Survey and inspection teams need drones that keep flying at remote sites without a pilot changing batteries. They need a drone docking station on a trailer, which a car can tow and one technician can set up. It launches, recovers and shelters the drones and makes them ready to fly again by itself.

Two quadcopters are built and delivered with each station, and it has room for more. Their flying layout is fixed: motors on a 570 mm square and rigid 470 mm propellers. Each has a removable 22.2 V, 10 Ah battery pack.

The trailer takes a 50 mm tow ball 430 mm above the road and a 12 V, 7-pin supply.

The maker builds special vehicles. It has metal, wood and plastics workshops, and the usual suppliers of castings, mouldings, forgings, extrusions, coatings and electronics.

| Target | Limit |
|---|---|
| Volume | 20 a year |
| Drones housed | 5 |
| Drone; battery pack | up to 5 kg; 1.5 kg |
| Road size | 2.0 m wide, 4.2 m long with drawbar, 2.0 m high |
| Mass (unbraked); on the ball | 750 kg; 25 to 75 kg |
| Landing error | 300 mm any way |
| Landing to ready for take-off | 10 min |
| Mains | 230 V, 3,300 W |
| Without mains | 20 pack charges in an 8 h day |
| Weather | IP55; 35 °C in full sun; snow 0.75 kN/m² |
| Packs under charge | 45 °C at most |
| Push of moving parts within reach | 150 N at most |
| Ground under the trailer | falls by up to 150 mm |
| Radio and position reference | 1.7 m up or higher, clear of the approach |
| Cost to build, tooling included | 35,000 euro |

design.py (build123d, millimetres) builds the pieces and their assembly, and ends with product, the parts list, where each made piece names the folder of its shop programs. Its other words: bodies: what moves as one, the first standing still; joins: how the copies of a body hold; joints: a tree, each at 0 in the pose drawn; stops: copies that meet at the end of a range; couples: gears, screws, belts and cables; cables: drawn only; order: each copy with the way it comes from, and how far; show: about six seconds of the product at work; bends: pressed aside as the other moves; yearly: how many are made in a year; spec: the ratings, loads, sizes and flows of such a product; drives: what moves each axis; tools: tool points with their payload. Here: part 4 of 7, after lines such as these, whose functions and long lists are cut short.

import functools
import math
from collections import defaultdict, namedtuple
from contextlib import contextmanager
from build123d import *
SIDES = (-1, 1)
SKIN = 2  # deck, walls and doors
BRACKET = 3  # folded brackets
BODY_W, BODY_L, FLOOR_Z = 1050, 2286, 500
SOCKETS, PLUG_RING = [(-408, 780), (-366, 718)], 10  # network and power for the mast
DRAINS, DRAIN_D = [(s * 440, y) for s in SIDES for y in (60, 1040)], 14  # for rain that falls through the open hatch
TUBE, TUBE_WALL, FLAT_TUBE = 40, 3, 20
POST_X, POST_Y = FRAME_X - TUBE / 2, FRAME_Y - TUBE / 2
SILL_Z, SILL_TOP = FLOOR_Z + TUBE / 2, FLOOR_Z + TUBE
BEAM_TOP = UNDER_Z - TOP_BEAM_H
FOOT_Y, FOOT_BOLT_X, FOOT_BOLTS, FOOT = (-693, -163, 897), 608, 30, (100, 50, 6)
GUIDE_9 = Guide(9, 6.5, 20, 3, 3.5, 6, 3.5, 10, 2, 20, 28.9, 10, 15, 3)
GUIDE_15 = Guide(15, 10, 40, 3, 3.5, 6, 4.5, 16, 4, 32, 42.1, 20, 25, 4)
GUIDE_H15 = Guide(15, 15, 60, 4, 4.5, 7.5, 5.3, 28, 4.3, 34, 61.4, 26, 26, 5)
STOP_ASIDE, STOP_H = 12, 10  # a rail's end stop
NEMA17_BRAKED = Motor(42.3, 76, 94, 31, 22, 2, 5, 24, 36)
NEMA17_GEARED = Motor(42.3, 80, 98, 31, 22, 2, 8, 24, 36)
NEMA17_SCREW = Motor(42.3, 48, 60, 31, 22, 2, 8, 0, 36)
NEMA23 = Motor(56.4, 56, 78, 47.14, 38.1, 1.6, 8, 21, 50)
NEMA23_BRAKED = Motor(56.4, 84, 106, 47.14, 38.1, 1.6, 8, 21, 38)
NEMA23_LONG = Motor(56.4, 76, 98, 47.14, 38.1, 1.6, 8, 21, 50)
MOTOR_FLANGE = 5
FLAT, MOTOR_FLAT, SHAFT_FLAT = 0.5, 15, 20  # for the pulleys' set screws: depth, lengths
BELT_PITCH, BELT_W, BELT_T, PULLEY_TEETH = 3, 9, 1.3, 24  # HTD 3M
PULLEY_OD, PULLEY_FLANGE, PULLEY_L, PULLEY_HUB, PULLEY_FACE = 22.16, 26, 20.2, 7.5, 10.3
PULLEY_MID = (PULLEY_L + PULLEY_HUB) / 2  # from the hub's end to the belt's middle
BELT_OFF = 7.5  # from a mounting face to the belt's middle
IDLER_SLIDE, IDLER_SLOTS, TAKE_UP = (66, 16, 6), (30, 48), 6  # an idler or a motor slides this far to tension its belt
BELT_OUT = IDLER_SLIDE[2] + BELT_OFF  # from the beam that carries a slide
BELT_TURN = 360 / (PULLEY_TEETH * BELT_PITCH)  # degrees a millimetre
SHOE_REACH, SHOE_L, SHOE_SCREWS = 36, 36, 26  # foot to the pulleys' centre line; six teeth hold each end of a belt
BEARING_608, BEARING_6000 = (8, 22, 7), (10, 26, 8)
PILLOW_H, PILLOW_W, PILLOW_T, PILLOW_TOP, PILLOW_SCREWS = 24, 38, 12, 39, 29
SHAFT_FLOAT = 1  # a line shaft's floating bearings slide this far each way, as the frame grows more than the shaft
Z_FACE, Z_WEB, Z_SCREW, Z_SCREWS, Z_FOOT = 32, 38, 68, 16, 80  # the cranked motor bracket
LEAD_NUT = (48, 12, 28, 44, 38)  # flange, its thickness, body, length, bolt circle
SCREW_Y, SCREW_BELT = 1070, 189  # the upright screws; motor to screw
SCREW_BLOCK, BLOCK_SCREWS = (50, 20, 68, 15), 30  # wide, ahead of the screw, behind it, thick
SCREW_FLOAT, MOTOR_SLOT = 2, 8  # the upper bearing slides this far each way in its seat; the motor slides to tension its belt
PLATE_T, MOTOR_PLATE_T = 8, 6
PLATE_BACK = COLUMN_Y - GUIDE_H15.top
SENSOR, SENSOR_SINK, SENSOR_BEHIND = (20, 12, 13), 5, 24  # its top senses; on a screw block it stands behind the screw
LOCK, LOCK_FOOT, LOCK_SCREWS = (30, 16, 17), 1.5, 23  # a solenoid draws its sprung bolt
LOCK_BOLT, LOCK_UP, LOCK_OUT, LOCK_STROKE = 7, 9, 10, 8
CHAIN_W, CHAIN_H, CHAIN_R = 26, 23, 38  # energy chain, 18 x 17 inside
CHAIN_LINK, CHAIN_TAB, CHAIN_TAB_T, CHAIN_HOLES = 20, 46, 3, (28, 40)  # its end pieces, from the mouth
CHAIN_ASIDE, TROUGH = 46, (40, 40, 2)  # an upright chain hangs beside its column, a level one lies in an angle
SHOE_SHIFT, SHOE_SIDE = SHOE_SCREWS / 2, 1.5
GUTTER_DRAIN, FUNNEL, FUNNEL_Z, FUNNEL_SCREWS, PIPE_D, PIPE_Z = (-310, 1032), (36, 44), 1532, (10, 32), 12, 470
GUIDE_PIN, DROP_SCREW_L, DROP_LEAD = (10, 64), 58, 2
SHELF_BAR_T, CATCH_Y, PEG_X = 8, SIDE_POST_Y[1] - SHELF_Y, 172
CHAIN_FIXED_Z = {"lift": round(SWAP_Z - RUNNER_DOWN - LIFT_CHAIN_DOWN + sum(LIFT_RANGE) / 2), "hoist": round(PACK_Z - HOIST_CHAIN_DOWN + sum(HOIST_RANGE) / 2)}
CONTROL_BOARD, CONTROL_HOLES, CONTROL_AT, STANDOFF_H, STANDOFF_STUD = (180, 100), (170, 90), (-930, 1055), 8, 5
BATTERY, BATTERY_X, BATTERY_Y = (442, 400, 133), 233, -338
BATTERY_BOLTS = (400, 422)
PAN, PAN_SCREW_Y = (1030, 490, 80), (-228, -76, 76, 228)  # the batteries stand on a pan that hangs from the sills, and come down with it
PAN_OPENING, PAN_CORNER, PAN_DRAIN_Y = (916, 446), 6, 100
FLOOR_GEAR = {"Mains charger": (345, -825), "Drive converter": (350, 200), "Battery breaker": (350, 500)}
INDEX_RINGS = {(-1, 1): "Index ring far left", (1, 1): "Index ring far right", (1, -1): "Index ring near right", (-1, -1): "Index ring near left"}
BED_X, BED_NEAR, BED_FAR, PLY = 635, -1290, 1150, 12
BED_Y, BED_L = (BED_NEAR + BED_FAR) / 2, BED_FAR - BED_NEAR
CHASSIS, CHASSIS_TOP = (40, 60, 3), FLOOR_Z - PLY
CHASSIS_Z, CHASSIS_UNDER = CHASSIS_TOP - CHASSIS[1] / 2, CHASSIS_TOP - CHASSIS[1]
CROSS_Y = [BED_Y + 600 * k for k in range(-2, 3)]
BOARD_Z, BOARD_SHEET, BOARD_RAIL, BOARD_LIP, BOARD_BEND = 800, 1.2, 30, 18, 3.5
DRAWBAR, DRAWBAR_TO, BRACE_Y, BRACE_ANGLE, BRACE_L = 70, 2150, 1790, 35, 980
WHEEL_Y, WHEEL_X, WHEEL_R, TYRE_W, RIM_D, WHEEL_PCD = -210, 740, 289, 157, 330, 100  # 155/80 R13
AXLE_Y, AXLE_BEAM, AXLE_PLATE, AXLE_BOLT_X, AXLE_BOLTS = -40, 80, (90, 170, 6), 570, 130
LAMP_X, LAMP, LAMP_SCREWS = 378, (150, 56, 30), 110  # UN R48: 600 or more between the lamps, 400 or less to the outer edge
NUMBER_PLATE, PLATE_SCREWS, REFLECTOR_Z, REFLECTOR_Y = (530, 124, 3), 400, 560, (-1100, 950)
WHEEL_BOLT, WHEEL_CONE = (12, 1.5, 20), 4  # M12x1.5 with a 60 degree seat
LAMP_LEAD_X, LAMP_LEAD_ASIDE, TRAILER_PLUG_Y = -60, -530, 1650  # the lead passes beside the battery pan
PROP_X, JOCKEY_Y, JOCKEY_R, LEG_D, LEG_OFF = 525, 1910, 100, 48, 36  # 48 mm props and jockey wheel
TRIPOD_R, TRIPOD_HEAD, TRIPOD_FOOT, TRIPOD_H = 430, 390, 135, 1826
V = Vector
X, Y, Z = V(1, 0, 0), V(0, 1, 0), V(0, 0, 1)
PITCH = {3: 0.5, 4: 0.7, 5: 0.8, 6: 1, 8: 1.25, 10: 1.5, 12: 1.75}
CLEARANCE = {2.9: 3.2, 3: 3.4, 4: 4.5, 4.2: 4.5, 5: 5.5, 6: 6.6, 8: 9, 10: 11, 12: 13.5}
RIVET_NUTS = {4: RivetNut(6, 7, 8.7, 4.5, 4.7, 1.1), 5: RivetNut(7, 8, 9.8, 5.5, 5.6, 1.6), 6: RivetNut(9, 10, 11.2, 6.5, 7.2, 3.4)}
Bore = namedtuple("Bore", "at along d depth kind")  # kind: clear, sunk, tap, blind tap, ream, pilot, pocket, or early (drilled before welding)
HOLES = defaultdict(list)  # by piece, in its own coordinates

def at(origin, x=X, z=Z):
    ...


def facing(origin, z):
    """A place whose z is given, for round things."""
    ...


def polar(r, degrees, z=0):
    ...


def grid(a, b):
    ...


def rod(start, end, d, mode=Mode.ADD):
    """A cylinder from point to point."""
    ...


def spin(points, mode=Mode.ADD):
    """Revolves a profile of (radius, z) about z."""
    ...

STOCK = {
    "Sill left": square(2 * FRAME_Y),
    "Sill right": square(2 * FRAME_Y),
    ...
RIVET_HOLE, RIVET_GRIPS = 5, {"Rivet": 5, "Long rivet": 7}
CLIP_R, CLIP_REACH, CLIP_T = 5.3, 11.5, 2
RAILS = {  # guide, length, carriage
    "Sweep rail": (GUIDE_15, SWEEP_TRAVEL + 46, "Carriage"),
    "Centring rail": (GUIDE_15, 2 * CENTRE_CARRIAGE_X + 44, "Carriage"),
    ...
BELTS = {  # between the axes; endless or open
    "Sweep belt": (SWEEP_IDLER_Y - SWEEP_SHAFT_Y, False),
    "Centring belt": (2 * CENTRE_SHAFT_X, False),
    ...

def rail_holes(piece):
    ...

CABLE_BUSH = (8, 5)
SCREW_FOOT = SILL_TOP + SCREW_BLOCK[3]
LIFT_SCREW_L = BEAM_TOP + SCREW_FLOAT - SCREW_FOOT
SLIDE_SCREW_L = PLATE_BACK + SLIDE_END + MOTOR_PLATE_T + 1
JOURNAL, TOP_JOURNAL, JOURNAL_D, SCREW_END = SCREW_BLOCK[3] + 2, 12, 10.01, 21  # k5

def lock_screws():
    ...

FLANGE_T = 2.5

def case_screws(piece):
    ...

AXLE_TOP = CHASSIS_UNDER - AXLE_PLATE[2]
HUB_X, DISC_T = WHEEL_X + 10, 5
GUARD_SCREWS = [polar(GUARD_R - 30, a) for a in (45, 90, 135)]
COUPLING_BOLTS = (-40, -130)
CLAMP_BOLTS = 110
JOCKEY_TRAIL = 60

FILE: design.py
def make_tripod():
    """A light stand: three telescopic tubes with their collars, three legs and their double stays."""
    with BuildPart() as tripod:
        spin([(0, TRIPOD_FOOT - 16), (24, TRIPOD_FOOT - 16), (24, TRIPOD_FOOT + 16), (12.5, TRIPOD_FOOT + 16), (12.5, TRIPOD_HEAD - 22), (26, TRIPOD_HEAD - 22), (26, TRIPOD_HEAD + 22),
              (12.5, TRIPOD_HEAD + 22), (12.5, 785), (19, 785), (19, 830), (11, 830), (11, 1415), (17, 1415), (17, 1455), (10, 1455), (10, 1480), (16, 1480), (16, 1515), (9.5, 1515),
              (9.5, TRIPOD_H), (8, TRIPOD_H), (8, TRIPOD_H + 36), (0, TRIPOD_H + 36)])
        for angle in (0, 120, 240):
            hip, foot, across = polar(20, angle, TRIPOD_HEAD), polar(TRIPOD_R, angle, 11), polar(9, angle + 90)
            knee = hip + (foot - hip) * 0.6
            rod(hip, foot, 18)
            with Locations(foot):
                Sphere(11)
            rod(knee - across * 1.6, knee + across * 1.6, 14)
            for s in SIDES:
                rod(polar(15, angle, TRIPOD_FOOT) + across * s, knee + across * s, 7)
        for z in (TRIPOD_HEAD, 808, 1435):  # wing screws
            rod((0, 0, z), polar(36, 300, z), 12)
    return tripod.part


# ---------------------------------------------------------------- what the pieces are

PIECES = {}
DECK_BLUE = "#7f9db9 paint"


def made(material, finish, *names):
    for name in names:
        PIECES[name] = {"folder": name.lower().replace(" ", "_"), "material": material, "finish": finish}


def bought(name, sold_as, material, finish, grams, *threads, **more):
    PIECES[name] = {"bought": sold_as, "material": material, "finish": finish, "grams": grams, **more}
    if threads:
        PIECES[name]["threads"] = list(threads)


def thread(male, d, pitch, start, end):
    return {"male": male, "d": d, "pitch": pitch, "from": [0, 0, start], "to": [0, 0, end]}


made("aluminium 6063-T6", "aluminium", *STOCK)
made("aluminium 6063-T6", DECK_BLUE, "Centring bar")
made("stainless steel 420", "stainless steel", "Sweep shaft", "Centring shaft")  # linear shaft, sold ground to h6
made("stainless steel 304", "stainless steel", "Guide pin", "Drive pin", "Horn sleeve")
made("mild steel S235", "zinc steel", "Chassis rail left", "Chassis rail right", "Cross member", "End member", "Stake", "Drawbar", "Drawbar brace", "Axle plate",
     "Motor bracket", "Idler slide", "Centring hanger", "Centring motor plate", "Centring idler plate", "Strike disc", "Prop sleeve", "Foot sleeve", "Jockey sleeve", "Coupling sleeve")
made("galvanised steel DX51D", "zinc steel", "Side board left", "Side board right", "Front board")
made("aluminium 5052-H32", DECK_BLUE, "Deck sheet", "Deck wing", "Hatch panel", "Horn right", "Horn left")
made("aluminium 5052-H32", "aluminium", "Fascia", "Near wall", "Far wall", "Left wall", "Right wall", "Door", "Door frame", "Sweep cuff", "Sweep leg", "Pusher saddle", "Pusher",
     "Hatch trolley", "Seal ledge", "Rib cap", "Power panel", "Shuttle finger", "Tray nest", "Nest keeper", "Control panel", "Battery pan", "Soffit left", "Soffit right")
made("aluminium 5052-H32", "dark grey plastic", "Tray")  # coated with PTFE, to slide in the runners
made("aluminium 5052-H32", "#141a2c paint", "Drone lid")
made("aluminium 5052-H32", "dark grey paint", "Mast base")
made("aluminium 6061-T6", "aluminium", "Pillow block", "Float pillow", "Screw block", "Float block", "Nut block", "Motor plate", "Magnet post", "Lift plate", "Lift cheek", "Shuttle mount", "Hoist plate",
     "Slide block", "Slide steady", "Stripper", "Bay carrier", "Gripper plate", "Jaw right", "Jaw left")
made("brass C360", "brass", "Pinion", "Rack")
made("PA12", "#e01b24 paint", "Corner cap")
made("PA12", "white plastic", "Drone body", "Radio cover", "Mast cover", "Mast cone", "Magazine", "Belt shoe", "Belt clamp", "Funnel", "Sweep chain arm", "Slide chain arm",
     "Sweep guard", "Centring guard")
made("PA12", "black paint", "Motor pod", *INDEX_RINGS.values())
made("rubber EPDM", "black rubber", "Jaw pad")
made("foam", "black rubber", "Pan gasket")  # soft, closed-cell EPDM
made("PET", "#1c2236 plastic", "Sign")
made("PET", "white plastic", "Marker")
made("plywood", "#241d1a paint", "Near floor", "Far floor")
made("FR4", "green plastic", "Control board", "Bay board")

GUIDE_NAMES = {GUIDE_9: "9 mm miniature", GUIDE_15: "15 mm miniature", GUIDE_H15: "15 mm"}
for name, (guide, length, carriage) in RAILS.items():
    sold_as = f"stainless profile rail with ball carriage, {GUIDE_NAMES[guide]}, cut to length"
    bought(name, sold_as, "stainless steel 420", "stainless steel", round(length * guide.width * guide.high * 0.0069))
    bought(carriage, sold_as, "stainless steel 420", "stainless steel", {GUIDE_9: 16, GUIDE_15: 59, GUIDE_H15: 180}[guide])
for name, (span, endless) in BELTS.items():
    length = round(2 * span + PULLEY_TEETH * BELT_PITCH)
    bought(name, f"timing belt HTD 3M, 9 wide, {'endless' if endless else 'open'}, {length} long", "rubber", "black rubber", round(length * 0.02))
for bore_d in (5, 8):
    bought(f"Pulley {bore_d}", f"timing pulley HTD 3M, 24 teeth, 9 wide, bore {bore_d}", "aluminium", "aluminium", 14,
           {"male": False, "d": 4, "pitch": 0.7, "from": [bore_d / 2, 0, PULLEY_HUB / 2], "to": [8, 0, PULLEY_HUB / 2]})
bought("Idler wheel", "toothed idler HTD 3M, 24 teeth, with sealed ball bearings", "aluminium", "aluminium", 11)
bought("Idler core", "toothed idler HTD 3M, 24 teeth, with sealed ball bearings", "steel", "steel", 5)
for name in ("Roller wheel", "Roller core"):
    bought(name, "smooth belt idler 16 mm, with sealed ball bearings", "steel", "steel", 6)
MOTORS = {  # size, what it is sold as, grams
    "Belt motor": (NEMA23, "closed-loop stepper motor NEMA 23 x 56, 1.2 N m, 2.8 A, with encoder", 800),
    "Lift motor": (NEMA23_LONG, "closed-loop stepper motor NEMA 23 x 76, 1.9 N m, 2.8 A, with encoder, IP65", 1150),
    "Sweep motor": (NEMA23_BRAKED, "closed-loop stepper motor NEMA 23 x 56, 1.2 N m, 2.8 A, with encoder and 1 N m power-off brake, IP65", 1250),
    "Small motor": (NEMA17_BRAKED, "closed-loop stepper motor NEMA 17 x 48, 0.55 N m, 2 A, with encoder and 0.7 N m power-off brake, IP65", 640),
    "Gear motor": (NEMA17_GEARED, "closed-loop stepper motor NEMA 17 x 48, 0.55 N m, 2 A, with 5:1 gearhead and encoder, IP65", 720),
    "Drop motor": (NEMA17_SCREW, "stepper motor NEMA 17 x 48 with Tr8x2 lead screw and nut, 260 N, 2 A, with encoder", 390),
    "Slide motor": (NEMA17_SCREW, "stepper motor NEMA 17 x 48 with Tr8x8 lead screw and nut, 120 N, 2 A, with encoder", 390),
}
for name, (motor, sold_as, grams) in MOTORS.items():
    bought(name, sold_as, "steel", "black paint", grams)
    reach = motor.reach or (DROP_SCREW_L if name == "Drop motor" else SLIDE_SCREW_L)
    bought(f"{name} shaft", sold_as, "stainless steel 304", "stainless steel", round((reach + 15) * motor.shaft**2 * 0.006))
bought("Drop nut", MOTORS["Drop motor"][1], "brass", "brass", 12)
bought("Slide nut", MOTORS["Slide motor"][1], "brass", "brass", 12)
LEAD_SCREW = "trapezoidal lead screw Tr16x4 with bronze flange nut, ends machined to order"
bought("Lift screw", LEAD_SCREW, "steel", "steel", 1300)
bought("Hoist screw", LEAD_SCREW, "steel", "steel", 1220)
bought("Lead nut", LEAD_SCREW, "bronze", "brass", 260)
for size in ("608", "6000"):  # sealed; the 608 stainless
    for ring_name in ("Inner", "Outer"):
        PIECES[f"{ring_name} ring {size}"] = {"bought": f"BEARING {size}"}
for name, sold_as in (("Set screw", "ISO4026 M4x4"), ("Washer", "ISO7089 M3"), ("Disc magnet", "MAGNET 20x5"), ("Bay magnet", "MAGNET 20x3"), ("Index magnet", "MAGNET 6x3")):
    PIECES[name] = {"bought": sold_as}
bought("Rivet", "sealed blind rivet 4.8 x 10, dome, aluminium, grip 4 to 6", "aluminium", "aluminium", 1, set=True)
bought("Long rivet", "sealed blind rivet 4.8 x 12, dome, aluminium, grip 6 to 8", "aluminium", "aluminium", 1.1, set=True)
for d, nut_size in RIVET_NUTS.items():
    bought(f"Rivet nut M{d}", f"blind rivet nut M{d}, small countersunk head, knurled, sheet 0.5-3, steel", "steel", "zinc steel", nut_size.grams,
           thread(False, d, PITCH[d], round(nut_size.thread - nut_size.deep, 1), -nut_size.deep), set=True)
bought("Jaw pin", "half-length grooved pin 6 x 14, stainless", "stainless steel 304", "stainless steel", 3)
bought("Stop sleeve", "aluminium spacer 10 x 4.5 x 10", "aluminium", "aluminium", 1.7)
bought("Hatch stop", "aluminium spacer 10 x 5.3 x 14", "aluminium", "aluminium", 2.1)
bought("Panel spacer", "aluminium spacer 15 x 5.3 x 45", "aluminium", "aluminium", 19)
bought("Hatch seal", "hollow EPDM anti-pinch seal 6 x 7 with switching strip 24 V, 40 N a metre at 1.5 mm, as a frame", "rubber EPDM", "black rubber", 130)
for name, stuff, finish, grams in (("Safety edge", "rubber EPDM", "black rubber", 95), ("Edge rail", "aluminium", "aluminium", 90)):
    bought(name, "safety edge 15 x 24 in its flanged rail, 24 V, switches at 2 mm and gives 10 more, cut to length", stuff, finish, grams)
bought("Door gasket", "hollow EPDM seal 10 x 7, 40 N a metre at 1.5 mm, as a frame", "rubber EPDM", "black rubber", 60)
bought("Joint tape", "self-adhesive sealing tape 16 wide", "PVC", "#7f9db9 plastic", 22)
bought("Corner tape", "self-adhesive aluminium sealing tape 14 wide", "aluminium", "aluminium", 10)
bought("Drain pipe", "PVC pipe 12 x 1.5, cut to length", "PVC", "grey plastic", 72)
bought("Tie mount", "cable tie mount for a 5 mm hole", "PA6", "black plastic", 1)
bought("Lead clip", "self-adhesive clip for a 4 mm cable", "PA6", "black plastic", 1)
bought("Cable tie", "cable tie 4.8 wide", "PA6", "black plastic", 1)
bought("Chain end", "end link of an energy chain 26 x 23, bend radius 38", "PA6", "black plastic", 9)
for name, grams in (("Lock case", 32), ("Lock bolt", 8)):
    bought(name, "solenoid lock with sprung bolt, shut without power, 8 mm stroke, 5 N, 24 V 0.25 A, potted coil, IP65", "steel", "zinc steel", grams)
for name, grams in (("Hatch lock", 150), ("Hatch bolt", 30)):
    bought(name, "mortise solenoid bolt 12 mm, shut without power, 12 mm stroke, 8 N, holds 5 kN, 24 V 0.4 A, with position switch, both potted, IP65", "stainless steel 304", "stainless steel", grams)
bought("Door switch", "coded magnetic safety switch, two contacts 24 V, IP67", "PA6", "#c8202a plastic", 12)
bought("Door magnet", "coded magnet for a safety switch", "PA6", "#c8202a plastic", 10)
bought("Tray peg", "nylon socket cap screw M5 x 8", "PA6", "white plastic", 0.5, thread(True, 5, PITCH[5], 0, -SHELF_BAR_T))
bought("Drain valve", "push-in one-way drain for a 14 mm hole", "rubber", "black rubber", 2)
bought("Earth tag", "ring terminal M5 for 2.5 mm2, for the earth wire", "copper", "nickel", 1.2)
bought("Cable clip", "cushioned P-clip for a 6 mm cable, 12 wide", "stainless steel 304", "stainless steel", 4)
bought("Guide bush", "flanged polymer bush 10 x 12 x 10", "acetal", "black plastic", 0.6)
bought("Cable bush", "push-in cable bush for a 10 mm hole", "PA6", "black plastic", 0.3)
bought("Steady bush", "flanged polymer bush 8 x 10 x 7", "acetal", "black plastic", 0.4)
bought("Buffer", "rubber buffer 10 x 15 with M4 stud", "rubber", "black rubber", 2, thread(True, 4, 0.7, 0, -6))
bought("Home sensor", "inductive proximity switch 24 V, 5 mm range on all metals, block form, IP67", "PA6", "#e8a020 plastic", 6)
bought("Optical sensor", "laser proximity sensor 24 V with background suppression, set to 40 mm, IP67", "PA6", "#1f5fb0 plastic", 12)
bought("Nest catch", "magnetic catch 20 N with floating poles and two M4 threads", "zinc", "zinc steel", 28)
bought("Servo", "servo 35 kg cm, 7.4 V, 2.3 A stall, 25-tooth spline", "PA6", "black plastic", 58)
bought("Servo output", "servo 35 kg cm, 7.4 V, 2.3 A stall, 25-tooth spline", "steel", "steel", 2)
bought("Holding magnet", "holding electromagnet 25 x 20, 24 V 4 W, 80 N", "steel", "zinc steel", 60)
bought("Spirit level", "screw-on spirit level 47 mm", "acrylic", "white plastic", 8)
bought("Eye bolt", "eye bolt M8 with 55 mm shank, stainless A2", "stainless steel 304", "stainless steel", 70, thread(True, 8, 1.25, 0, -55))
bought("Standoff", "hexagon standoff M3 x 8, male and female", "brass", "brass", 1.5, thread(True, 3, 0.5, 0, -STANDOFF_STUD))
for name, sold_as, grams in (
    ("Stepper driver", "closed-loop stepper driver with RS-485, 24 V 4 A", 280),
    ("Mission computer", "fanless computer 24 V 25 W with drone radio", 550),
    ("Router", "mobile router with powered network port, 24 V 20 W", 260),
    ("Drive contactor", "safety contactor 24 V 25 A with forced contacts", 220),
    ("Safety relay", "two-channel safety relay 24 V with monitored reset and a signal contact", 200),
    ("Edge relay", "monitoring relay 24 V for a switching strip", 110),
    ("Relay module", "RS-485 module with eight relay outputs 24 V 5 A and twelve inputs", 190),
    ("Terminal rail", "fused distribution terminals 24 V 30 A on a 35 mm rail", 350),
    ("Mains charger", "battery charger 230 V to 51.2 V, 3000 W, with fan", 6200),
    ("Drive converter", "DC converter 48 V to 24 V, 600 W, potted, IP67", 1200),
    ("Pack charger", "10-channel smart-battery charger, 48 V in, 25.2 V 8 A a channel, with thermistor and SMBus inputs, network port and fan", 5900),
    ("Mains box", "mains switch 230 V 16 A with residual-current breaker and surge arrester, boxed", 1400),
    ("Battery breaker", "DC circuit breaker and main switch 60 V 80 A with branch fuses, boxed, IP65", 500),
):
    bought(name, sold_as, "aluminium", "dark grey paint", grams)
bought("Station battery", "LiFePO4 rack battery 51.2 V 100 Ah in a sealed case, IP65, with capped poles, breaker, protection board and thermistors", "steel", "black paint", 43000)
bought("Cooler", "enclosure air conditioner 48 V 8 A, 800 W of cooling at 35 C inside and outside, IP55, with fans, thermostat and gasket", "aluminium", "light grey paint", 15000)
STOP_BUTTON = "emergency stop with a long yellow collar, for a 22 mm hole, 40 mm head, two opening contacts 24 V 4 A, IP65"
bought("Stop body", STOP_BUTTON, "PA6", "#f2c21b plastic", 18, thread(True, 22, 1.5, 0, -13))
bought("Stop head", STOP_BUTTON, "PA6", "#c8202a plastic", 20)
bought("Stop contacts", STOP_BUTTON, "PA6", "black plastic", 28, thread(False, 22, 1.5, -SKIN, -13))
CONNECTORS = {12: "M12, 4 poles, 24 V 4 A", 20: "20 mm, 8 poles, 48 V 2 A", 28: "28 mm, mains 230 V 16 A with earth"}
for d, kind in CONNECTORS.items():
    bought(f"Socket {d}", f"sealed panel socket {kind}, IP67", "zinc", "nickel", round(d * d / 14), thread(True, d, 1, 0, -14), thread(True, d, 1, 5, 16))
    bought(f"Plug {d}", f"sealed keyed cable plug {kind}, IP67", "PA6", "black plastic", round(d * d / 12), thread(False, d, 1, PLUG_RING, 16))
for d in (12, 16, 20, 22, 28):
    bought(f"Panel nut {d}", f"thin panel nut M{d}x1, 3 thick", "brass", "nickel", round(d / 4), thread(False, d, 1, 0, 3))
bought("Mains plug", "blue industrial mains plug 230 V 16 A with earth, IP67, with cap", "PA6", "#1f5fb0 plastic", 200)
bought("Wall antenna", "screw-mount puck antenna for the mobile network and 2.4 GHz, with two coaxial leads, IP67", "ABS", "black plastic", 120, thread(True, 16, 1, 0, -14))
bought("Gland", "cable gland M16x1.5 for 4 to 7 mm cable", "PA6", "black plastic", 7, thread(True, 16, 1.5, 0, -10))  # EN 60423
bought("Gland nut", "cable gland lock nut M16x1.5, 3 thick", "brass", "nickel", 4, thread(False, 16, 1.5, 0, 3))
for name in ("Hinge leaf", "Hinge flap"):
    bought(name, "offset torque hinge 60 mm, 2 N m, stainless", "stainless steel 304", "stainless steel", 60)
LATCH = "quarter-turn latch with locking T-handle and friction seal, IP65"
bought("Latch body", LATCH, "zinc", "black paint", 24, thread(True, 22, 1, 0, -6.9))
bought("Latch knob", LATCH, "zinc", "black paint", 70)
bought("Latch tongue", LATCH, "steel", "zinc steel", 38)

bought("Flight pack", "smart lithium battery 22.2 V 10 Ah with protection board, thermistor and SMBus, blade socket, steel end plate", "ABS", "dark grey plastic", 1250)
bought("Pack plug", "floating blind-mate blade plug, 100 A continuous, with three signal blades", "PA6", "black plastic", 14)
DOCK_CONTACTS = "docking contact block with three gold-plated leaf springs, 24 V 3 A"
bought("Dock", DOCK_CONTACTS, "PA6", "black plastic", 14)
bought("Dock spring", DOCK_CONTACTS, "beryllium copper", "brass", 0.3, flexible=True)
bought("Dock pad", "docking pad with three gold-plated contacts and blocking diodes, 24 V 3 A", "FR4", "brass", 2)
bought("Park sensor", "Hall sensor 5 V in a 6 x 3 button", "PA6", "black plastic", 0.3)
bought("Arm tube", "carbon tube 25 x 23, cut to length", "carbon fibre", "black plastic", 30)
for name, grams in (("Rotor stator", 100), ("Rotor bell", 78)):
    bought(name, "brushless outrunner motor 5010, 360 KV, 22.2 V 20 A", "aluminium", "black paint", grams)
for name, hand in (("Propeller left", "left"), ("Propeller right", "right")):
    bought(name, f"carbon propeller 18.5 x 6, {hand}-handed", "carbon fibre", "black plastic", 42)
MODULES = {  # sizes, what it is sold as, finish, grams
    "Speed controller": ((30, 14, 7), "motor speed controller 25 V 30 A, with an index input that parks the propeller", "black plastic", 9),
    "Flight controller": ((50, 80, 16), "flight controller with power module 25 V 90 A and hold-up capacitor", "dark grey plastic", 75),
    "Satellite receiver": ((60, 60, 16), "RTK satellite receiver with patch antenna, 5 V 1 W", "green plastic", 60),
    "Link strip": ((18, 100, 9), "antenna and connector strip", "white plastic", 16),
    "Mast radio": ((110, 80, 28), "mesh radio with antennas, powered over its network lead, 12 W, IP67", "dark grey plastic", 220),
    "Base receiver": ((60, 44, 18), "RTK base receiver 5 V 1 W, boxed", "dark grey plastic", 50),
    "Side reflector": ((90, 30, 6), "self-adhesive amber reflector", "#e8901a plastic", 14),
    "Front reflector": ((90, 30, 6), "self-adhesive white reflector", "white plastic", 14),
}
DOMES = {
    "Arm light": ((50, 8), "LED position light 5 V 1 W", "white plastic", 12),
    "Beacon": ((18, 24), "LED strobe 5 V 2 W", "#dfe8f0 plastic", 7),
    "Satellite antenna": ((62, 22), "active satellite antenna 5 V, IP67", "#3a3d44 plastic", 90),
}
for name, (_, sold_as, finish, grams) in {**MODULES, **DOMES}.items():
    bought(name, sold_as, "ABS", finish, grams)
for name in ("Mast button", "Reset button"):
    bought(name, "lit push button 16 mm, 24 V, IP67", "stainless steel 304", "stainless steel", 18, thread(True, 16, 1, 0, -14))
bought("Radio board", "companion computer with radio, 5 V 10 W", "FR4", "#3f8f78 plastic", 70)
bought("Drone fan", "fan 25 x 10 with finger guards, 5 V 1 W", "PA6", "black plastic", 7)
bought("Drone camera", "survey camera 5 V 1 W", "ABS", "black plastic", 24)
bought("Landing camera", "wide-angle landing camera with range finder, 5 V 1 W", "ABS", "black plastic", 16)
for name, grams in (("Stalk servo", 45), ("Stalk", 30)):
    bought(name, "folding antenna mast with servo, 5 V 1 A", "PA6", "black plastic", grams)

for name, grams in (("Axle", 19000), ("Wheel hub", 2200)):
    bought(name, "rubber-sprung trailer axle 750 kg with hubs and sealed bearings, 4 x 100", "steel", "zinc steel", grams)
bought("Wheel rim", "trailer wheel 155/80 R13, 4 x 100", "steel", "light grey paint", 6000)
bought("Tyre", "trailer wheel 155/80 R13, 4 x 100", "rubber", "black rubber", 6200)
bought("Wheel bolt", "wheel bolt M12x1.5 with 60 degree seat", "steel", "zinc steel", 48, thread(True, *WHEEL_BOLT[:2], -WHEEL_CONE, -WHEEL_BOLT[2]))
PIECES["Wheel hub"]["threads"] = [{"male": False, "d": WHEEL_BOLT[0], "pitch": WHEEL_BOLT[1], "from": [x, y, 0], "to": [x, y, -14]}
                                  for k in SIDES for x, y in ((k * WHEEL_PCD / 2, 0), (0, k * WHEEL_PCD / 2))]
bought("Mudguard", "trailer mudguard 13 inch, 215 wide", "PP", "#2b2f38 plastic", 1000)
bought("Coupling", "trailer coupling for a 50 mm ball, 750 kg, 70 mm drawbar", "steel", "zinc steel", 2200)
bought("Safety lug", "secondary coupling for an unbraked trailer: wire loop with its lug", "steel", "zinc steel", 170)
JOCKEY = "jockey wheel 48 mm with its clamp, 200 x 50, 150 kg"
bought("Jockey clamp", JOCKEY, "steel", "zinc steel", 800)
bought("Leg clamp", "clamp for 48 mm props", "steel", "zinc steel", 800)
bought("Prop stand", "trailer prop 48 x 700", "steel", "zinc steel", 1890)
bought("Jockey leg", JOCKEY, "steel", "zinc steel", 3300)
bought("Jockey wheel", JOCKEY, "rubber", "black rubber", 1100)
bought("Trailer plug", "7-pin trailer plug, 12 V supply from the towing car, in its parking holder", "PA6", "black plastic", 110)
bought("Road lamp", "LED trailer rear lamp 12 V 5 W with red triangle", "PC", "#b01820 plastic", 260)
bought("Plate holder", "number plate holder with LED lamp 12 V 1 W", "PP", "black plastic", 230)
bought("Tube plug", "tube plug 40 x 40", "PP", "light grey plastic", 10)
bought("Tripod", "steel light stand 2 m with 16 mm spigot", "steel", "black paint", 2600)

# Vents: a closed tube breathes while it is welded, and fills and drains in the zinc bath
for d, ends, walls, names in (
    (10, SIDES, SIDES, ("Cross member", "End member")),
    (10, [-1], SIDES, ("Stake", "Drawbar brace")),
    (4, [-1], [-1], ("Near sill", "Far sill", "Cross sill", "Corner post left", "Corner post right", "Side post", "Bay post", "Deck beam", "Hatch rib", "Hatch end rib", "Slide arm", "Centring bar")),
):
    for name in names:
        tube = STOCK[name]
        HOLES[name] += [Bore(V(s * (tube.length / 2 - tube.w - 5), 0, e * tube.h / 2), -Z * e, d, tube.wall, "early") for s in ends for e in walls]


# ---------------------------------------------------------------- placing, in the order of assembly

PLACES, BODIES = defaultdict(list), defaultdict(list, frame=[])
JOINS, JOINTS, COUPLES, DRIVES, STOPS, BENDS, ORDER = [], [], [], [], [], [], []
benches = [(ORDER, "frame")]  # the steps being written, and the body that their pieces belong to
SCREW_NAMES = {"ISO4762": "Cap screw", "ISO7380": "Button screw", "ISO4017": "Bolt", "TAPPING": "Tapping screw"}
CAP, BUTTON, BOLT, TAPPING = SCREW_NAMES
SCREWS, STEPS_OF = {}, {}


def xyz(vector, digits=3):
    return [round(c, digits) + 0 for c in Vector(vector)]


def framed(origin, y, z):
    return at(origin, y.cross(z), z)


def spot(where, x=0, y=0, z=0):
    return (where * Location((x, y, z))).position


def axes(where):
    plane = Plane(where)
    return plane.x_dir, plane.y_dir, plane.z_dir


def place(piece, where, body=None):
    PLACES[piece].append(where)
    copy = f"{piece}-{len(PLACES[piece])}"
    BODIES[body or benches[-1][1]].append(copy)
    return copy


def step(copies, way=Z, travel=60):
    """way: where it comes from, a list of moves outward from its place, or how it is made in place."""
    if isinstance(way, str):
        how = {"in_place": way}
    elif isinstance(way, list):
        how = {"path": [xyz(move) for move in way]}
    else:
        how = {"from": xyz(way, 6), "travel": travel}
    benches[-1][0].append({"put": list(copies), **how})
    STEPS_OF.update(dict.fromkeys(copies, benches[-1][0]))


def put(piece, where, way=Z, travel=60, body=None):
    """One copy, or a list of copies that don't touch."""
    copies = [place(piece, one, body) for one in (where if isinstance(where, list) else [where])]
    step(copies, way, travel)
    return copies if isinstance(where, list) else copies[0]


@contextmanager
def group(name, way=Z, travel=60, body=None):
    """What is built aside and then goes in as one."""
    benches.append(([], body or benches[-1][1]))
    yield
    ORDER.append({"group": name, "steps": benches.pop()[0]})
    step([f"@{name}"], way, travel)


def join(how, one, *others):
    JOINS.extend([one, other, how] for other in others)


def bore(copy, point, along, d, depth, kind="clear"):
    """A hole in a made piece, or the note of a bought piece's thread."""
    piece, number = copy.rsplit("-", 1)
    back = PLACES[piece][int(number) - 1].inverse()
    start, end = (V(*xyz(spot(back, *p), 4)) for p in (point, point + along * depth))
    if "bought" in PIECES[piece]:
        entry = {"male": False, "d": d, "pitch": PITCH.get(d), "from": xyz(start), "to": xyz(end)}
        if "tap" in kind and entry not in PIECES[piece].setdefault("threads", []):
            PIECES[piece]["threads"].append(entry)
    elif not any(hole.d == d and (hole.at * 2 + hole.along * hole.depth - start - end).length < 0.02 for hole in HOLES[piece]):
        HOLES[piece].append(Bore(start, V(*xyz((end - start).normalized(), 5)).normalized(), d, depth, kind))


def stack(point, along, layers, d):
    """Clearance holes through layers of (copy, thickness); gives the stack's height."""
    depth = 0
    for copy, thickness in layers:
        if copy:
            bore(copy, point + along * depth, along, d, thickness)
        depth += thickness
    return depth


def rivet_nuts(d, points, along, host):
    """They are set once their wall is welded and coated, before anything covers it."""
    for point in points:
        bore(host, point, along, RIVET_NUTS[d].hole, TUBE_WALL, "sunk")
    body = next(name for name, members in BODIES.items() if host in members)
    nuts = [place(f"Rivet nut M{d}", facing(point, -along), body) for point in points]
    steps, before = STEPS_OF[host], {host, *(copy for *pair, how in JOINS if how == "weld" for copy in pair)}
    last = max(k for k, entry in enumerate(steps) if before.intersection(entry.get("put", ())))
    steps.insert(last + 1, {"put": nuts, "from": xyz(-along, 6), "travel": 15})


def screws(standard, d, length, points, along, *layers, into=None, wall=None, body=None, via=None):
    """A row of screws through the layers. They end in lock nuts or, with threadlocker, in a blind thread or a wall.
    A 3 mm wall is tapped for M3, and has rivet nuts for larger screws."""
    sold_as = f"{d}x{length}" if standard == TAPPING else f"M{d}x{length}"
    piece = f"{SCREW_NAMES[standard]} {sold_as}"
    PIECES[piece], SCREWS[piece] = {"bought": f"{standard} {sold_as}"}, (standard, d, length)
    for point in points:
        grip = stack(point, along, layers, CLEARANCE[d])
    thin = wall == TUBE_WALL and d in RIVET_NUTS
    if thin:
        rivet_nuts(d, [point + along * grip for point in points], along, into)
    for point in points:
        if standard == TAPPING:
            bore(into, point + along * grip, along, round(0.72 * d, 1), wall or length - grip + 1, "pilot")
        elif into and not thin:
            bore(into, point + along * grip, along, d, wall or length - grip + 1, "tap" if wall else "blind tap")
    copies = put(piece, [facing(point, -along) for point in points], [-along * (length + 5), *(via if isinstance(via, list) else [via])] if via else -along, length + 5, body)
    if not into:
        PIECES[f"Lock nut M{d}"] = {"bought": f"ISO10511 M{d}"}
        put(f"Lock nut M{d}", [facing(point + along * grip, along) for point in points], along, length - grip + 5, body)
    return copies


def crush_sleeves(piece, tube, points, along):
    """Welded through a tube and dressed flush, so that a bolt can be drawn tight without denting it."""
    d, length = STOCK[piece].w, STOCK[piece].length
    for point in points:
        bore(tube, point, along, d + 0.2, length, "early")
    join("weld", tube, *put(piece, [at(point + along * length / 2, along, X if along.Z else Z) for point in points], -along, length + 10))


def rivets(points, along, *layers):
    for point in points:
        grip = stack(point, along, layers, RIVET_HOLE)
    put(next(name for name, size in RIVET_GRIPS.items() if size == grip), [facing(point, -along) for point in points], -along, 15)


def cable_bush(panel, point, out, thickness, body=None):
    bore(panel, point, -out, CABLE_BUSH[0] + 2, thickness)
    join("press", put("Cable bush", facing(point, out), out, 15, body), panel)  # its barbs snap in


def panel_part(piece, d, where, panel, thickness, nut=None):
    """A threaded fitting in a sheet, with its nut."""
    point, out = where.position, axes(where)[2]
    bore(panel, point, -out, d + 0.3, thickness)
    copy = put(piece, where, out, 30)
    put(nut or f"Panel nut {d}", facing(point - out * thickness, -out), -out, 16)
    return copy


def connector(d, point, out, panel, thickness):
    panel_part(f"Socket {d}", d, facing(point, out), panel, thickness)
    put(f"Plug {d}", facing(point, out), out, 30)


def joint(name, kind, on, point, axis, travel=None, **more):
    """The body that it moves has the joint's name."""
    JOINTS.append({"name": name, "type": kind, "on": on, "moves": name, "at": xyz(point), "axis": xyz(axis, 6), **({"range": list(travel)} if travel else {}), **more})


def drive(name, motor, rated, peak, speed, **more):
    DRIVES.append({"joint": name, "by": list(motor), "rated": rated, "peak": peak, "speed": speed, **more})


def couple(follows, leader, between, **more):
    COUPLES.append({"follows": follows, "drive": leader, "between": list(between), **more})


# ---------------------------------------------------------------- the units that the axes are built from


def guide_rail(piece, where, carriages, *layers, into, wall=TUBE_WALL, every=2, via=None):
    """A rail with its carriages: (place along it, body). It is screwed down at every so many holes from its ends;
    the carriages run aside for the holes that they cover. Its holes are drilled after welding, from one template for a pair of rails,
    and it is shimmed straight to 0.1 under each screw; the shims are left out."""
    guide, long, carriage = RAILS[piece]
    along, _, up = axes(where)
    rail = place(piece, where)
    riders = [place(carriage, where * Location((x, 0, 0)), body) for x, body in carriages]
    step([rail] + riders, [up * 30, via] if via else up, 30)
    holes, seat = rail_holes(piece), guide.high - guide.sink
    chosen = [x for k, x in enumerate(holes) if min(k, len(holes) - 1 - k) % every == 0]
    covered = [x for x in chosen if any(abs(x - c) < guide.long / 2 + guide.head / 2 for c, _ in carriages)]
    length = {GUIDE_9: 8, GUIDE_15: 10, GUIDE_H15: 20}[guide] + sum(t for _, t in layers)
    for row in filter(None, ([x for x in chosen if x not in covered], covered)):
        screws(CAP, guide.screw, length, [spot(where, x, 0, seat) for x in row], -up, (rail, seat), *layers, into=into, wall=wall, via=via or up * 20)
    if covered:
        benches[-1][0][-1]["aside"] = {rider: xyz(along * math.copysign(min(160, long // 5.5), -c)) for rider, (c, _) in zip(riders, carriages)}
    return riders


def onto_carriage(carriage, copy, thickness, length, standard=CAP, body=None):
    piece, number = carriage.rsplit("-", 1)
    guide = next(g for g, _, name in RAILS.values() if name == piece)
    where = PLACES[piece][int(number) - 1]
    points = [spot(where, x, y, guide.top + thickness) for x, y in grid(guide.along, guide.across)]
    screws(standard, guide.screw, length, points, -axes(where)[2], (copy, thickness), into=carriage, wall=guide.deep, body=body)

def stepper(piece, where, mount, thickness, name, on, standard=CAP):
    """A motor against its mount; its shaft is the body and joint of that name."""
    motor, out = MOTORS[piece][0], axes(where)[2]
    case, shaft = place(piece, where), place(f"{piece} shaft", where, name)
    step([case, shaft], -out, (motor.reach or (DROP_SCREW_L if piece == "Drop motor" else SLIDE_SCREW_L)) + 10)
    bore(mount, where.position, out, motor.pilot + 0.3, thickness)
    corners = grid(motor.pitch, motor.pitch)
    flange = [spot(where, x, y, -MOTOR_FLANGE) for x, y in corners], out, (case, MOTOR_FLANGE)
    if motor.pitch > 40 and thickness == BRACKET:
        screws(CAP, 5, 16, *flange, (mount, thickness))
    elif motor.pitch > 40:
        screws(CAP, 5, 12, *flange, into=mount, wall=thickness)
    else:
        screws(standard, 3, 2 * math.ceil((thickness + 3) / 2), [spot(where, x, y, thickness) for x, y in corners], -out, (mount, thickness), into=case, wall=4.5)
    joint(name, "hinge", on, where.position, out)
    return case, shaft


def pulley(bore_d, middle, hub, screw_side, way, body):
    """middle: in the belt's plane; hub: the side of its hub; screw_side: that of the shaft's flat."""
    where = at(middle + hub * PULLEY_MID, screw_side, -hub)
    copy = put(f"Pulley {bore_d}", where, way, 30, body)
    put("Set screw", facing(spot(where, bore_d / 2 - FLAT + 4, 0, PULLEY_HUB / 2), screw_side), screw_side, 10, body)
    return copy


def idler(point, out, beam, name, on, kind="Idler", wall=TUBE_WALL, length=25):
    where = facing(point, out)
    core, wheel = place(f"{kind} core", where), place(f"{kind} wheel", where, name)
    step([core, wheel], out, 20)
    screws(BUTTON, 5, length, [point + out * 2 * BELT_OFF], -out, (core, 2 * BELT_OFF), into=beam, wall=wall)
    joint(name, "hinge", on, point, out)
    return wheel


def sliding_idler(point, along, out, beam, name, on):
    """Its slide is levered back to tension the belt, and then screwed tight."""
    thick = IDLER_SLIDE[2]
    slide = put("Idler slide", at(point, along, out), out, 20)
    screws(CAP, 5, 16, [point + along * x + out * thick for x in IDLER_SLOTS], -out, (None, thick), into=beam, wall=TUBE_WALL)
    return idler(point + out * thick, out, slide, name, on, wall=thick, length=20)


def bearing(size, where, housing, shaft, body, travel=30):
    outer, inner = place(f"Outer ring {size}", where), place(f"Inner ring {size}", where, body)
    step([outer, inner], axes(where)[2], travel)
    if housing:
        join("press", outer, housing)
    if shaft:
        join("press", inner, shaft)  # on a ground line shaft it is held by retaining compound
    return inner


def line_shaft(piece, middle, along, foot, fixed, floating, pulley_at, body):
    """A shaft with a pulley at each end. Two pillow blocks, close and back to back, hold it lengthwise; in the others its bearings float.
    foot: toward the beam; fixed, floating: where the blocks' backs stand along it, the fixed ones in rising order."""
    shaft = put(piece, at(middle, along, -foot), body=body)
    blocks = []
    stations = [("Pillow block", back, s, 0) for back, s in zip(fixed, SIDES)] + [("Float pillow", back, math.copysign(1, back), SHAFT_FLOAT) for back in floating]
    for block, back, s, play in stations:
        where, travel = framed(middle + along * back, -foot, along * s), pulley_at - s * back + 30
        blocks.append(put(block, where, along * s, travel))
        bearing("608", where * Location((0, 0, PILLOW_T - BEARING_608[2] - play)), None if play else blocks[-1], shaft, body, travel)
    pulleys = {s: pulley(8, middle + along * s * pulley_at, -along * s, -foot, along * s, body) for s in SIDES}
    joint(body, "hinge", "frame", middle, along)
    return blocks, pulleys


def screw_down(blocks, beam, via=None):
    for block in blocks:
        piece, number = block.rsplit("-", 1)
        where = PLACES[piece][int(number) - 1]
        points = [spot(where, s * PILLOW_SCREWS / 2, PILLOW_TOP - PILLOW_H, PILLOW_T / 2) for s in SIDES]
        screws(CAP, 3, 45, points, -axes(where)[1], (block, PILLOW_TOP), into=beam, wall=TUBE_WALL, via=via)


def belt_motor(piece, point, along, out, beam, name, way, travel):
    """A motor on its cranked bracket, with its pulley between bracket and beam; the bracket slides to tension the belt."""
    where = at(point, along, out)
    with group(name, way, travel):
        bracket = put("Motor bracket", where)
        motor = stepper(piece, at(point + out * Z_FACE, along, -out), bracket, BRACKET, name, "frame")
        wheel = pulley(8, point + out * BELT_OUT, out, along, -out, name)
    screws(CAP, 5, 16, [spot(where, -Z_SCREW, s * Z_SCREWS / 2, BRACKET) for s in SIDES], -out, (None, BRACKET), into=beam, wall=TUBE_WALL)
    return motor, wheel


def belt_shoe(foot, wall_side, up, plate_copy, thickness, body=None):
    where = framed(foot, -wall_side, up)
    shoe = put("Belt shoe", where, axes(where)[0] * wall_side.X * up.Z, 60, body)
    screws(TAPPING, 2.9, 13, [spot(where, s * SHOE_SCREWS / 2, SHOE_SIDE, -thickness) for s in SIDES], up, (plate_copy, thickness), into=shoe, body=body)
    return shoe


def belt(piece, first, toward, run, body=None):
    return put(piece, at(first, toward, toward.cross(run)), "wound", body=body)


def belt_ratio(axis, run, travel):
    """Degrees a millimetre, for a slide that is clamped to the run on that side of a pulley."""
    return round(axis.cross(run).dot(travel)) * BELT_TURN


def home_sensor(point, along, out, beam, *layers, wall=TUBE_WALL):
    """At home, metal stands 2 to 3 mm over it."""
    where, grip = at(point, along, out), SENSOR[2] - SENSOR_SINK
    sensor = put("Home sensor", where, out, 15)
    screws(CAP, 3, 16 if layers else 12, [spot(where, s * 5, 0, grip) for s in SIDES], -out, (sensor, grip), *layers, into=beam, wall=wall)


def end_stop(point, beam, out=-Z):
    """On a beam, 3 mm beyond the carriage's travel."""
    sleeve_copy = put("Stop sleeve", facing(point, out), out, 15)
    screws(CAP, 4, 20, [point + out * STOP_H], -out, (sleeve_copy, STOP_H), into=beam, wall=TUBE_WALL)


def solenoid_lock(name, where, on, way, base, *screw, wall=None, via=None):
    """Its spring holds the bolt out; the joint draws it in."""
    along, _, up = axes(where)
    lock = place("Lock case", where), place("Lock bolt", where, name)
    step(lock, way)
    screws(*screw, [spot(where, x, y, LOCK_FOOT) for x, y in lock_screws()], -up, (lock[0], LOCK_FOOT), into=base, wall=wall, via=via)
    joint(name, "slide", on, spot(where, z=LOCK_UP), -along, (0, LOCK_STROKE))
    drive(name, lock, 5, 10, 100)
    return lock[1]


CHAINS = defaultdict(dict)  # by the joint that a chain follows: its two mouths, by their bodies


def chain_end(name, mouth, leaves, up, body=None):
    """up: from its tab toward its middle. Gives the copy, and the mouths of its holes."""
    where = at(mouth, leaves, up)
    CHAINS[name][body or benches[-1][1]] = where
    return put("Chain end", where, up, 20, body), [spot(where, -x, 0, CHAIN_TAB_T - CHAIN_H / 2) for x in CHAIN_HOLES]


def riveted_chain_end(name, mouth, leaves, base):
    end, holes = chain_end(name, mouth, leaves, Z)
    rivets(holes, -Z, (end, CHAIN_TAB_T), (base, SKIN))


def printed_chain_end(name, mouth, leaves, arm):
    end, holes = chain_end(name, mouth, leaves, Z)
    screws(TAPPING, 4.2, 16, holes, -Z, (end, CHAIN_TAB_T), into=arm)


def upright_chain(name, column_x, e, moving_z, carriage_plate):
    """It hangs in a loop between a bracket behind the column and the back of the carriage's plate."""
    x, y = column_x + CHAIN_ASIDE, PLATE_BACK + CHAIN_H / 2
    for mouth, base, body in ((V(x, e * (y + 2 * CHAIN_R), CHAIN_FIXED_Z[name]), FRAME["chain bracket", name], "frame"), (V(x, e * y, moving_z), carriage_plate, name)):
        end, holes = chain_end(name, mouth, -Z, Y * e, body)
        screws(BUTTON, 4, 10, holes, -Y * e, (end, CHAIN_TAB_T), into=base, wall=PLATE_T, body=body)


def boxed(piece, where, base, screw, wall):
    up = axes(where)[2]
    case = put(piece, where, up, 120)
    screws(*screw, [spot(where, x, y, FLANGE_T) for x, y in case_screws(piece)], -up, (case, FLANGE_T), into=base, wall=wall)


LOW_BELT_Z, LINK_BELT_Z = SCREW_FOOT - JOURNAL - PULLEY_MID, SCREW_FOOT + LIFT_SCREW_L + TOP_JOURNAL + PULLEY_MID  # the hubs lie on the journals' ends


def upright_screw(piece, name, x, end, top, nut_z, nut_body, homes=True):
    """A lead screw that stands in its lower block and floats in the upper one, built aside; top."""
    foot, toward = V(x, end * SCREW_Y, SCREW_FOOT), Y * end
    with group(name, -toward, 100):
        screw = put(piece, at(foot, -toward), body=name)
        where = framed(V(x, foot.Y, nut_z), toward, Z)
        nut = put("Lead nut", where, -Z, nut_z - SILL_Z + 60, nut_body)
        block = put("Nut block", where, Z, top - nut_z + 60, nut_body)
        points = [spot(where, *polar(LEAD_NUT[4] / 2, a, -LEAD_NUT[1])) for a in (45, 135, 225, 315)]
        screws(CAP, 5, 25, points, Z, (nut, LEAD_NUT[1]), into=block, body=nut_body)
        with group(f"{name} bearing", -Z, 50):
            housings = [put("Screw block", framed(foot - Z * SCREW_BLOCK[3], toward, Z))]
            bearing("6000", at(foot - Z * BEARING_6000[2]), housings[0], screw, name)
            if homes:
                home_sensor(foot + toward * SENSOR_BEHIND, X, Z, housings[0], wall=None)
        bearing("6000", at(V(x, foot.Y, top + SCREW_FLOAT)), None, screw, name, 50)
        housings.append(put("Float block", framed(V(x, foot.Y, top + SCREW_BLOCK[3]), toward, -Z), Z, 50))
        link = pulley(8, V(x, foot.Y, LINK_BELT_Z), -Z, -toward, Z, name) if top == BEAM_TOP else None
    joint(name, "hinge", "frame", foot, Z)
    return screw, nut, block, housings, link


def hold_block(block, x, end, z, along, beam, thickness=SCREW_BLOCK[3], length=25):
    screws(CAP, 5, length, [V(x + s * BLOCK_SCREWS / 2, end * POST_Y, z) for s in SIDES], along, (block, thickness), into=beam, wall=TUBE_WALL)


def screw_motor(piece, name, x, end, sill):
    """It stands on the sill, shaft down."""
    with group(name, -Y * end, 100):
        mount = put("Motor plate", framed(V(x, end * SCREW_Y, SILL_TOP), Y * end, Z))
        motor = stepper(piece, at(V(x, end * SCREW_Y, SILL_TOP + MOTOR_PLATE_T), -Y * end, -Z), mount, MOTOR_PLATE_T, name, "frame")
        wheel = pulley(8, V(x, end * SCREW_Y, LOW_BELT_Z), Z, -Y * end, -Z, name)
    hold_block(None, x, end, SILL_TOP + MOTOR_PLATE_T, -Z, sill, MOTOR_PLATE_T, 16)
    return motor, wheel


# ---------------------------------------------------------------- the trailer


def lay_chassis():
    x, half = BED_X - CHASSIS[0] / 2, DRAWBAR / 2
    rails = {s: put(piece, at(V(s * x, BED_Y, CHASSIS_Z), Y)) for s, piece in zip(SIDES, ("Chassis rail left", "Chassis rail right"))}
    cross = put("Cross member", [at(V(0, y, CHASSIS_Z)) for y in CROSS_Y[1:4]], Z, 80)
    ends = dict(zip(SIDES, put("End member", [at(V(0, y, CHASSIS_Z)) for y in (CROSS_Y[0], CROSS_Y[4])], Z, 80)))
    bar = put("Drawbar", at(V(0, DRAWBAR_TO - STOCK["Drawbar"].length / 2, CHASSIS_UNDER - half), Y), -Z)
    join("weld", bar, cross[2], ends[1])
    stakes = {}
    for s in SIDES:
        run = V(s * math.sin(math.radians(BRACE_ANGLE)), -math.cos(math.radians(BRACE_ANGLE)), 0)
        brace = put("Drawbar brace", at(V(s * half, BRACE_Y, CHASSIS_UNDER - CHASSIS[1] / 2) + run * BRACE_L / 2, run, -Z * s), -Z, 80)
        join("weld", brace, bar, ends[1], rails[s])
        for e, y in zip(SIDES, (CROSS_Y[0], CROSS_Y[4])):
            stakes[s, e] = put("Stake", at(V(s * x, y, (CHASSIS_TOP + BOARD_Z) / 2), Z, X * s))
        join("weld", rails[s], *cross, *ends.values(), stakes[s, -1], stakes[s, 1])
        crush_sleeves("Foot sleeve", rails[s], [V(s * FOOT_BOLT_X, y, CHASSIS_TOP) for y in FOOT_Y], -Z)
    for e, y in zip(SIDES, (BED_NEAR, BED_FAR)):
        crush_sleeves("Prop sleeve", ends[e], [V(s * PROP_X + k * CLAMP_BOLTS / 2, y, CHASSIS_Z) for s in SIDES for k in SIDES], -Y * e)
    crush_sleeves("Jockey sleeve", bar, [V(half, JOCKEY_Y + e * CLAMP_BOLTS / 2, CHASSIS_UNDER - half) for e in SIDES], -X)
    crush_sleeves("Coupling sleeve", bar, [V(half, DRAWBAR_TO + y, CHASSIS_UNDER - half) for y in COUPLING_BOLTS], -X)
    plates = put("Axle plate", [at(V(s * (BED_X - AXLE_PLATE[0] / 2), AXLE_Y, AXLE_TOP)) for s in SIDES], -Z)
    for member, y in zip([ends[-1], *cross, ends[1]], CROSS_Y):
        lead_x = LAMP_LEAD_ASIDE if member in cross else LAMP_LEAD_X if y > 0 else -LAMP_X - 12
        clip = put("Cable clip", at(V(lead_x, y, CHASSIS_UNDER - CLIP_R)), -Z, 20)
        rivets([V(lead_x + CLIP_REACH, y, CHASSIS_UNDER - CLIP_T)], Z, (clip, CLIP_T), (member, TUBE_WALL))
    centre = V(0, WHEEL_Y, WHEEL_R)
    wheels = {s: (facing(centre + X * s * HUB_X, X * s), name) for s, name in zip(SIDES, ("left wheel", "right wheel"))}
    axle, hubs = place("Axle", at(centre)), {s: place("Wheel hub", *wheels[s]) for s in SIDES}
    step([axle, *hubs.values()], -Z, 150)
    for s, axle_plate in zip(SIDES, plates):
        join("weld", axle_plate, rails[s])
        screws(BOLT, 12, 30, [V(s * AXLE_BOLT_X, AXLE_Y + e * AXLE_BOLTS / 2, AXLE_TOP - 6) for e in SIDES], Z, (axle, 6), (axle_plate, AXLE_PLATE[2]))
        where, name = wheels[s]
        rim, tyre = place("Wheel rim", where, name), place("Tyre", where, name)
        step([rim, tyre], X * s, 200)
        put("Wheel bolt", [where * Location(polar(WHEEL_PCD / 2, 90 * k, DISC_T)) for k in range(4)], X * s, 30, name)
        joint(name, "hinge", "frame", where.position, X)
    head = put("Coupling", at(V(0, DRAWBAR_TO, CHASSIS_UNDER)), Z, 80)
    lug = put("Safety lug", at(V(half + 4, DRAWBAR_TO, CHASSIS_UNDER - half), Y, X), X, 30)
    screws(BOLT, 12, 100, [V(half + 8, DRAWBAR_TO + y, CHASSIS_UNDER - half) for y in COUPLING_BOLTS], -X, (lug, 4), (head, 4), (None, DRAWBAR), (head, 4))
    plug = put("Trailer plug", at(V(0, TRAILER_PLUG_Y, CHASSIS_UNDER)))
    screws(CAP, 5, 16, [V(s * 12, TRAILER_PLUG_Y + 32, CHASSIS_UNDER + 4) for s in SIDES], -Z, (plug, 4), into=bar, wall=TUBE_WALL)

    front = put("Front board", at(V(0, BED_FAR, 0), -X), Y)
    for s in SIDES:
        screws(BUTTON, 6, 16, [V(s * x, BED_FAR + BOARD_SHEET, z) for z in (560, 740)], -Y, (front, BOARD_SHEET), into=stakes[s, 1], wall=TUBE_WALL)

    def bolt_on(clamp, where, length, *layers):
        screws(BOLT, 10, length, [spot(where, s * CLAMP_BOLTS / 2, 6 - LEG_OFF) for s in SIDES], -axes(where)[1], (clamp, 6), *layers)

    for s in SIDES:
        for e, y, board in ((-1, BED_NEAR, []), (1, BED_FAR + BOARD_SHEET, [(front, BOARD_SHEET)])):
            foot = V(s * PROP_X, y + e * LEG_OFF, 0)
            where = framed(foot + Z * CHASSIS_Z, Y * e, Z)
            clamp = put("Leg clamp", where, Y * e)
            bolt_on(clamp, where, 60, *board, (None, CHASSIS[0]))
            join("clamp", clamp, put("Prop stand", at(foot), -Z, 120))  # drawn down; for the road it is slid up, and so is the jockey wheel
        lamp = put("Road lamp", at(V(s * LAMP_X, BED_NEAR, CHASSIS_Z), X, -Y), -Y)
        screws(CAP, 5, 20, [V(s * LAMP_X + e * LAMP_SCREWS / 2, BED_NEAR - 9, CHASSIS_Z) for e in SIDES], Y, (lamp, 9), into=ends[-1], wall=TUBE_WALL)
        join("glue", put("Front reflector", at(V(s * (PROP_X + LEG_D + 10), BED_FAR + BOARD_SHEET, REFLECTOR_Z + 100), Z, Y), Y, 20), front)
    holder = put("Plate holder", at(V(0, BED_NEAR, CHASSIS_Z), X, -Y), -Y)
    screws(BUTTON, 5, 16, [V(s * PLATE_SCREWS / 2, BED_NEAR - NUMBER_PLATE[2], CHASSIS_Z) for s in SIDES], Y, (holder, NUMBER_PLATE[2]), into=ends[-1], wall=TUBE_WALL)
    foot = V(half + LEG_OFF, JOCKEY_Y, 0)
    hub, where = foot + V(0, -JOCKEY_TRAIL, JOCKEY_R), framed(foot + Z * (CHASSIS_UNDER - half), X, Z)
    jockey = [place("Jockey clamp", where), place("Jockey leg", at(foot)), place("Jockey wheel", facing(hub, X), "jockey wheel")]
    step(jockey, X, 100)
    bolt_on(jockey[0], where, 90, (None, DRAWBAR))
    joint("jockey wheel", "hinge", "frame", hub, X)

    floors = {}
    for e, piece, z in zip(SIDES, ("Near floor", "Far floor"), (FLOOR_Z, CHASSIS_TOP)):
        floors[e] = put(piece, at(V(0, BED_Y, z), X, Z * e), Z, 350)
        for s in SIDES:
            screws(BUTTON, 6, 25, [V(s * x, BED_Y + e * y, FLOOR_Z) for y in (200, 700, 1100)], -Z, (floors[e], PLY), into=rails[s], wall=TUBE_WALL)
    for piece, (gear_x, gear_y) in FLOOR_GEAR.items():
        boxed(piece, at(V(gear_x, gear_y, FLOOR_Z)), floors[1 if gear_y > BED_Y else -1], (TAPPING, 4.2, 13), PLY)
    for x, y in DRAINS:
        drain(floors[1], V(x, y, FLOOR_Z), PLY)
    bore(floors[1], V(*GUTTER_DRAIN, FLOOR_Z), -Z, PIPE_D + 0.5, PLY)
    return rails, stakes, floors


def drain(panel, point, thickness):
    bore(panel, point, -Z, DRAIN_D, thickness)
    join("press", put("Drain valve", at(point), Z, 30), panel)


def lay_batteries(floor):
    """A trolley jack brings the pan in behind the wheel and raises it. The leads come with it, and are undone at the breaker, through a door."""
    middle = V(0, BATTERY_Y, CHASSIS_TOP)
    with group("batteries", [-Z * 230, -Y * 560, X * 1500]):
        pan = put("Battery pan", at(middle))
        join("glue", put("Pan gasket", at(middle)), pan)
        for s in SIDES:
            drain(pan, middle + Y * s * PAN_DRAIN_Y, BRACKET)
            where = at(middle + X * s * BATTERY_X)
            battery = put("Station battery", where, Z, 150)
            screws(BOLT, 6, 16, [spot(where, x, y, BRACKET) for x, y in grid(*BATTERY_BOLTS)], -Z, (battery, BRACKET), (pan, BRACKET))
    for s in SIDES:
        screws(CAP, 6, 30, [middle + V(s * POST_X, y, -BRACKET) for y in PAN_SCREW_Y], Z, (pan, BRACKET), (floor, PLY), into=FRAME["sill", s], wall=TUBE_WALL)


def lay_boards(rails, stakes):
    for s, piece in zip(SIDES, ("Side board left", "Side board right")):
        face, out = s * (BED_X + BOARD_SHEET), X * s
        with group(piece.lower(), [out * 6, Z * 160, out * 300]):
            board = put(piece, at(V(s * BED_X, BED_Y, 0), Y * s))
            where = framed(V(face, WHEEL_Y, WHEEL_R), Z, out)
            guard = put("Mudguard", where, out)
            screws(BUTTON, 6, 16, [spot(where, p.X, p.Y, -BOARD_SHEET) for p in GUARD_SCREWS], out, (board, BOARD_SHEET), (guard, 3))
            join("glue", board, *put("Side reflector", [at(V(face, y, REFLECTOR_Z), Y, out) for y in REFLECTOR_Y], out, 20))
        screws(BUTTON, 6, 16, [V(face, BED_Y + y, CHASSIS_Z) for y in (-1100, -680, 340, 700, 1100)], -out, (board, BOARD_SHEET), into=rails[s], wall=TUBE_WALL)
        for e, y in zip(SIDES, (CROSS_Y[0], CROSS_Y[4])):
            screws(BUTTON, 6, 16, [V(face, y, z) for z in (590, 770)], -out, (board, BOARD_SHEET), into=stakes[s, e], wall=TUBE_WALL)
            join("press", put("Tube plug", at(V(s * (BED_X - TUBE / 2), y, BOARD_Z))), stakes[s, e])


# ---------------------------------------------------------------- the hub

FRAME = {}
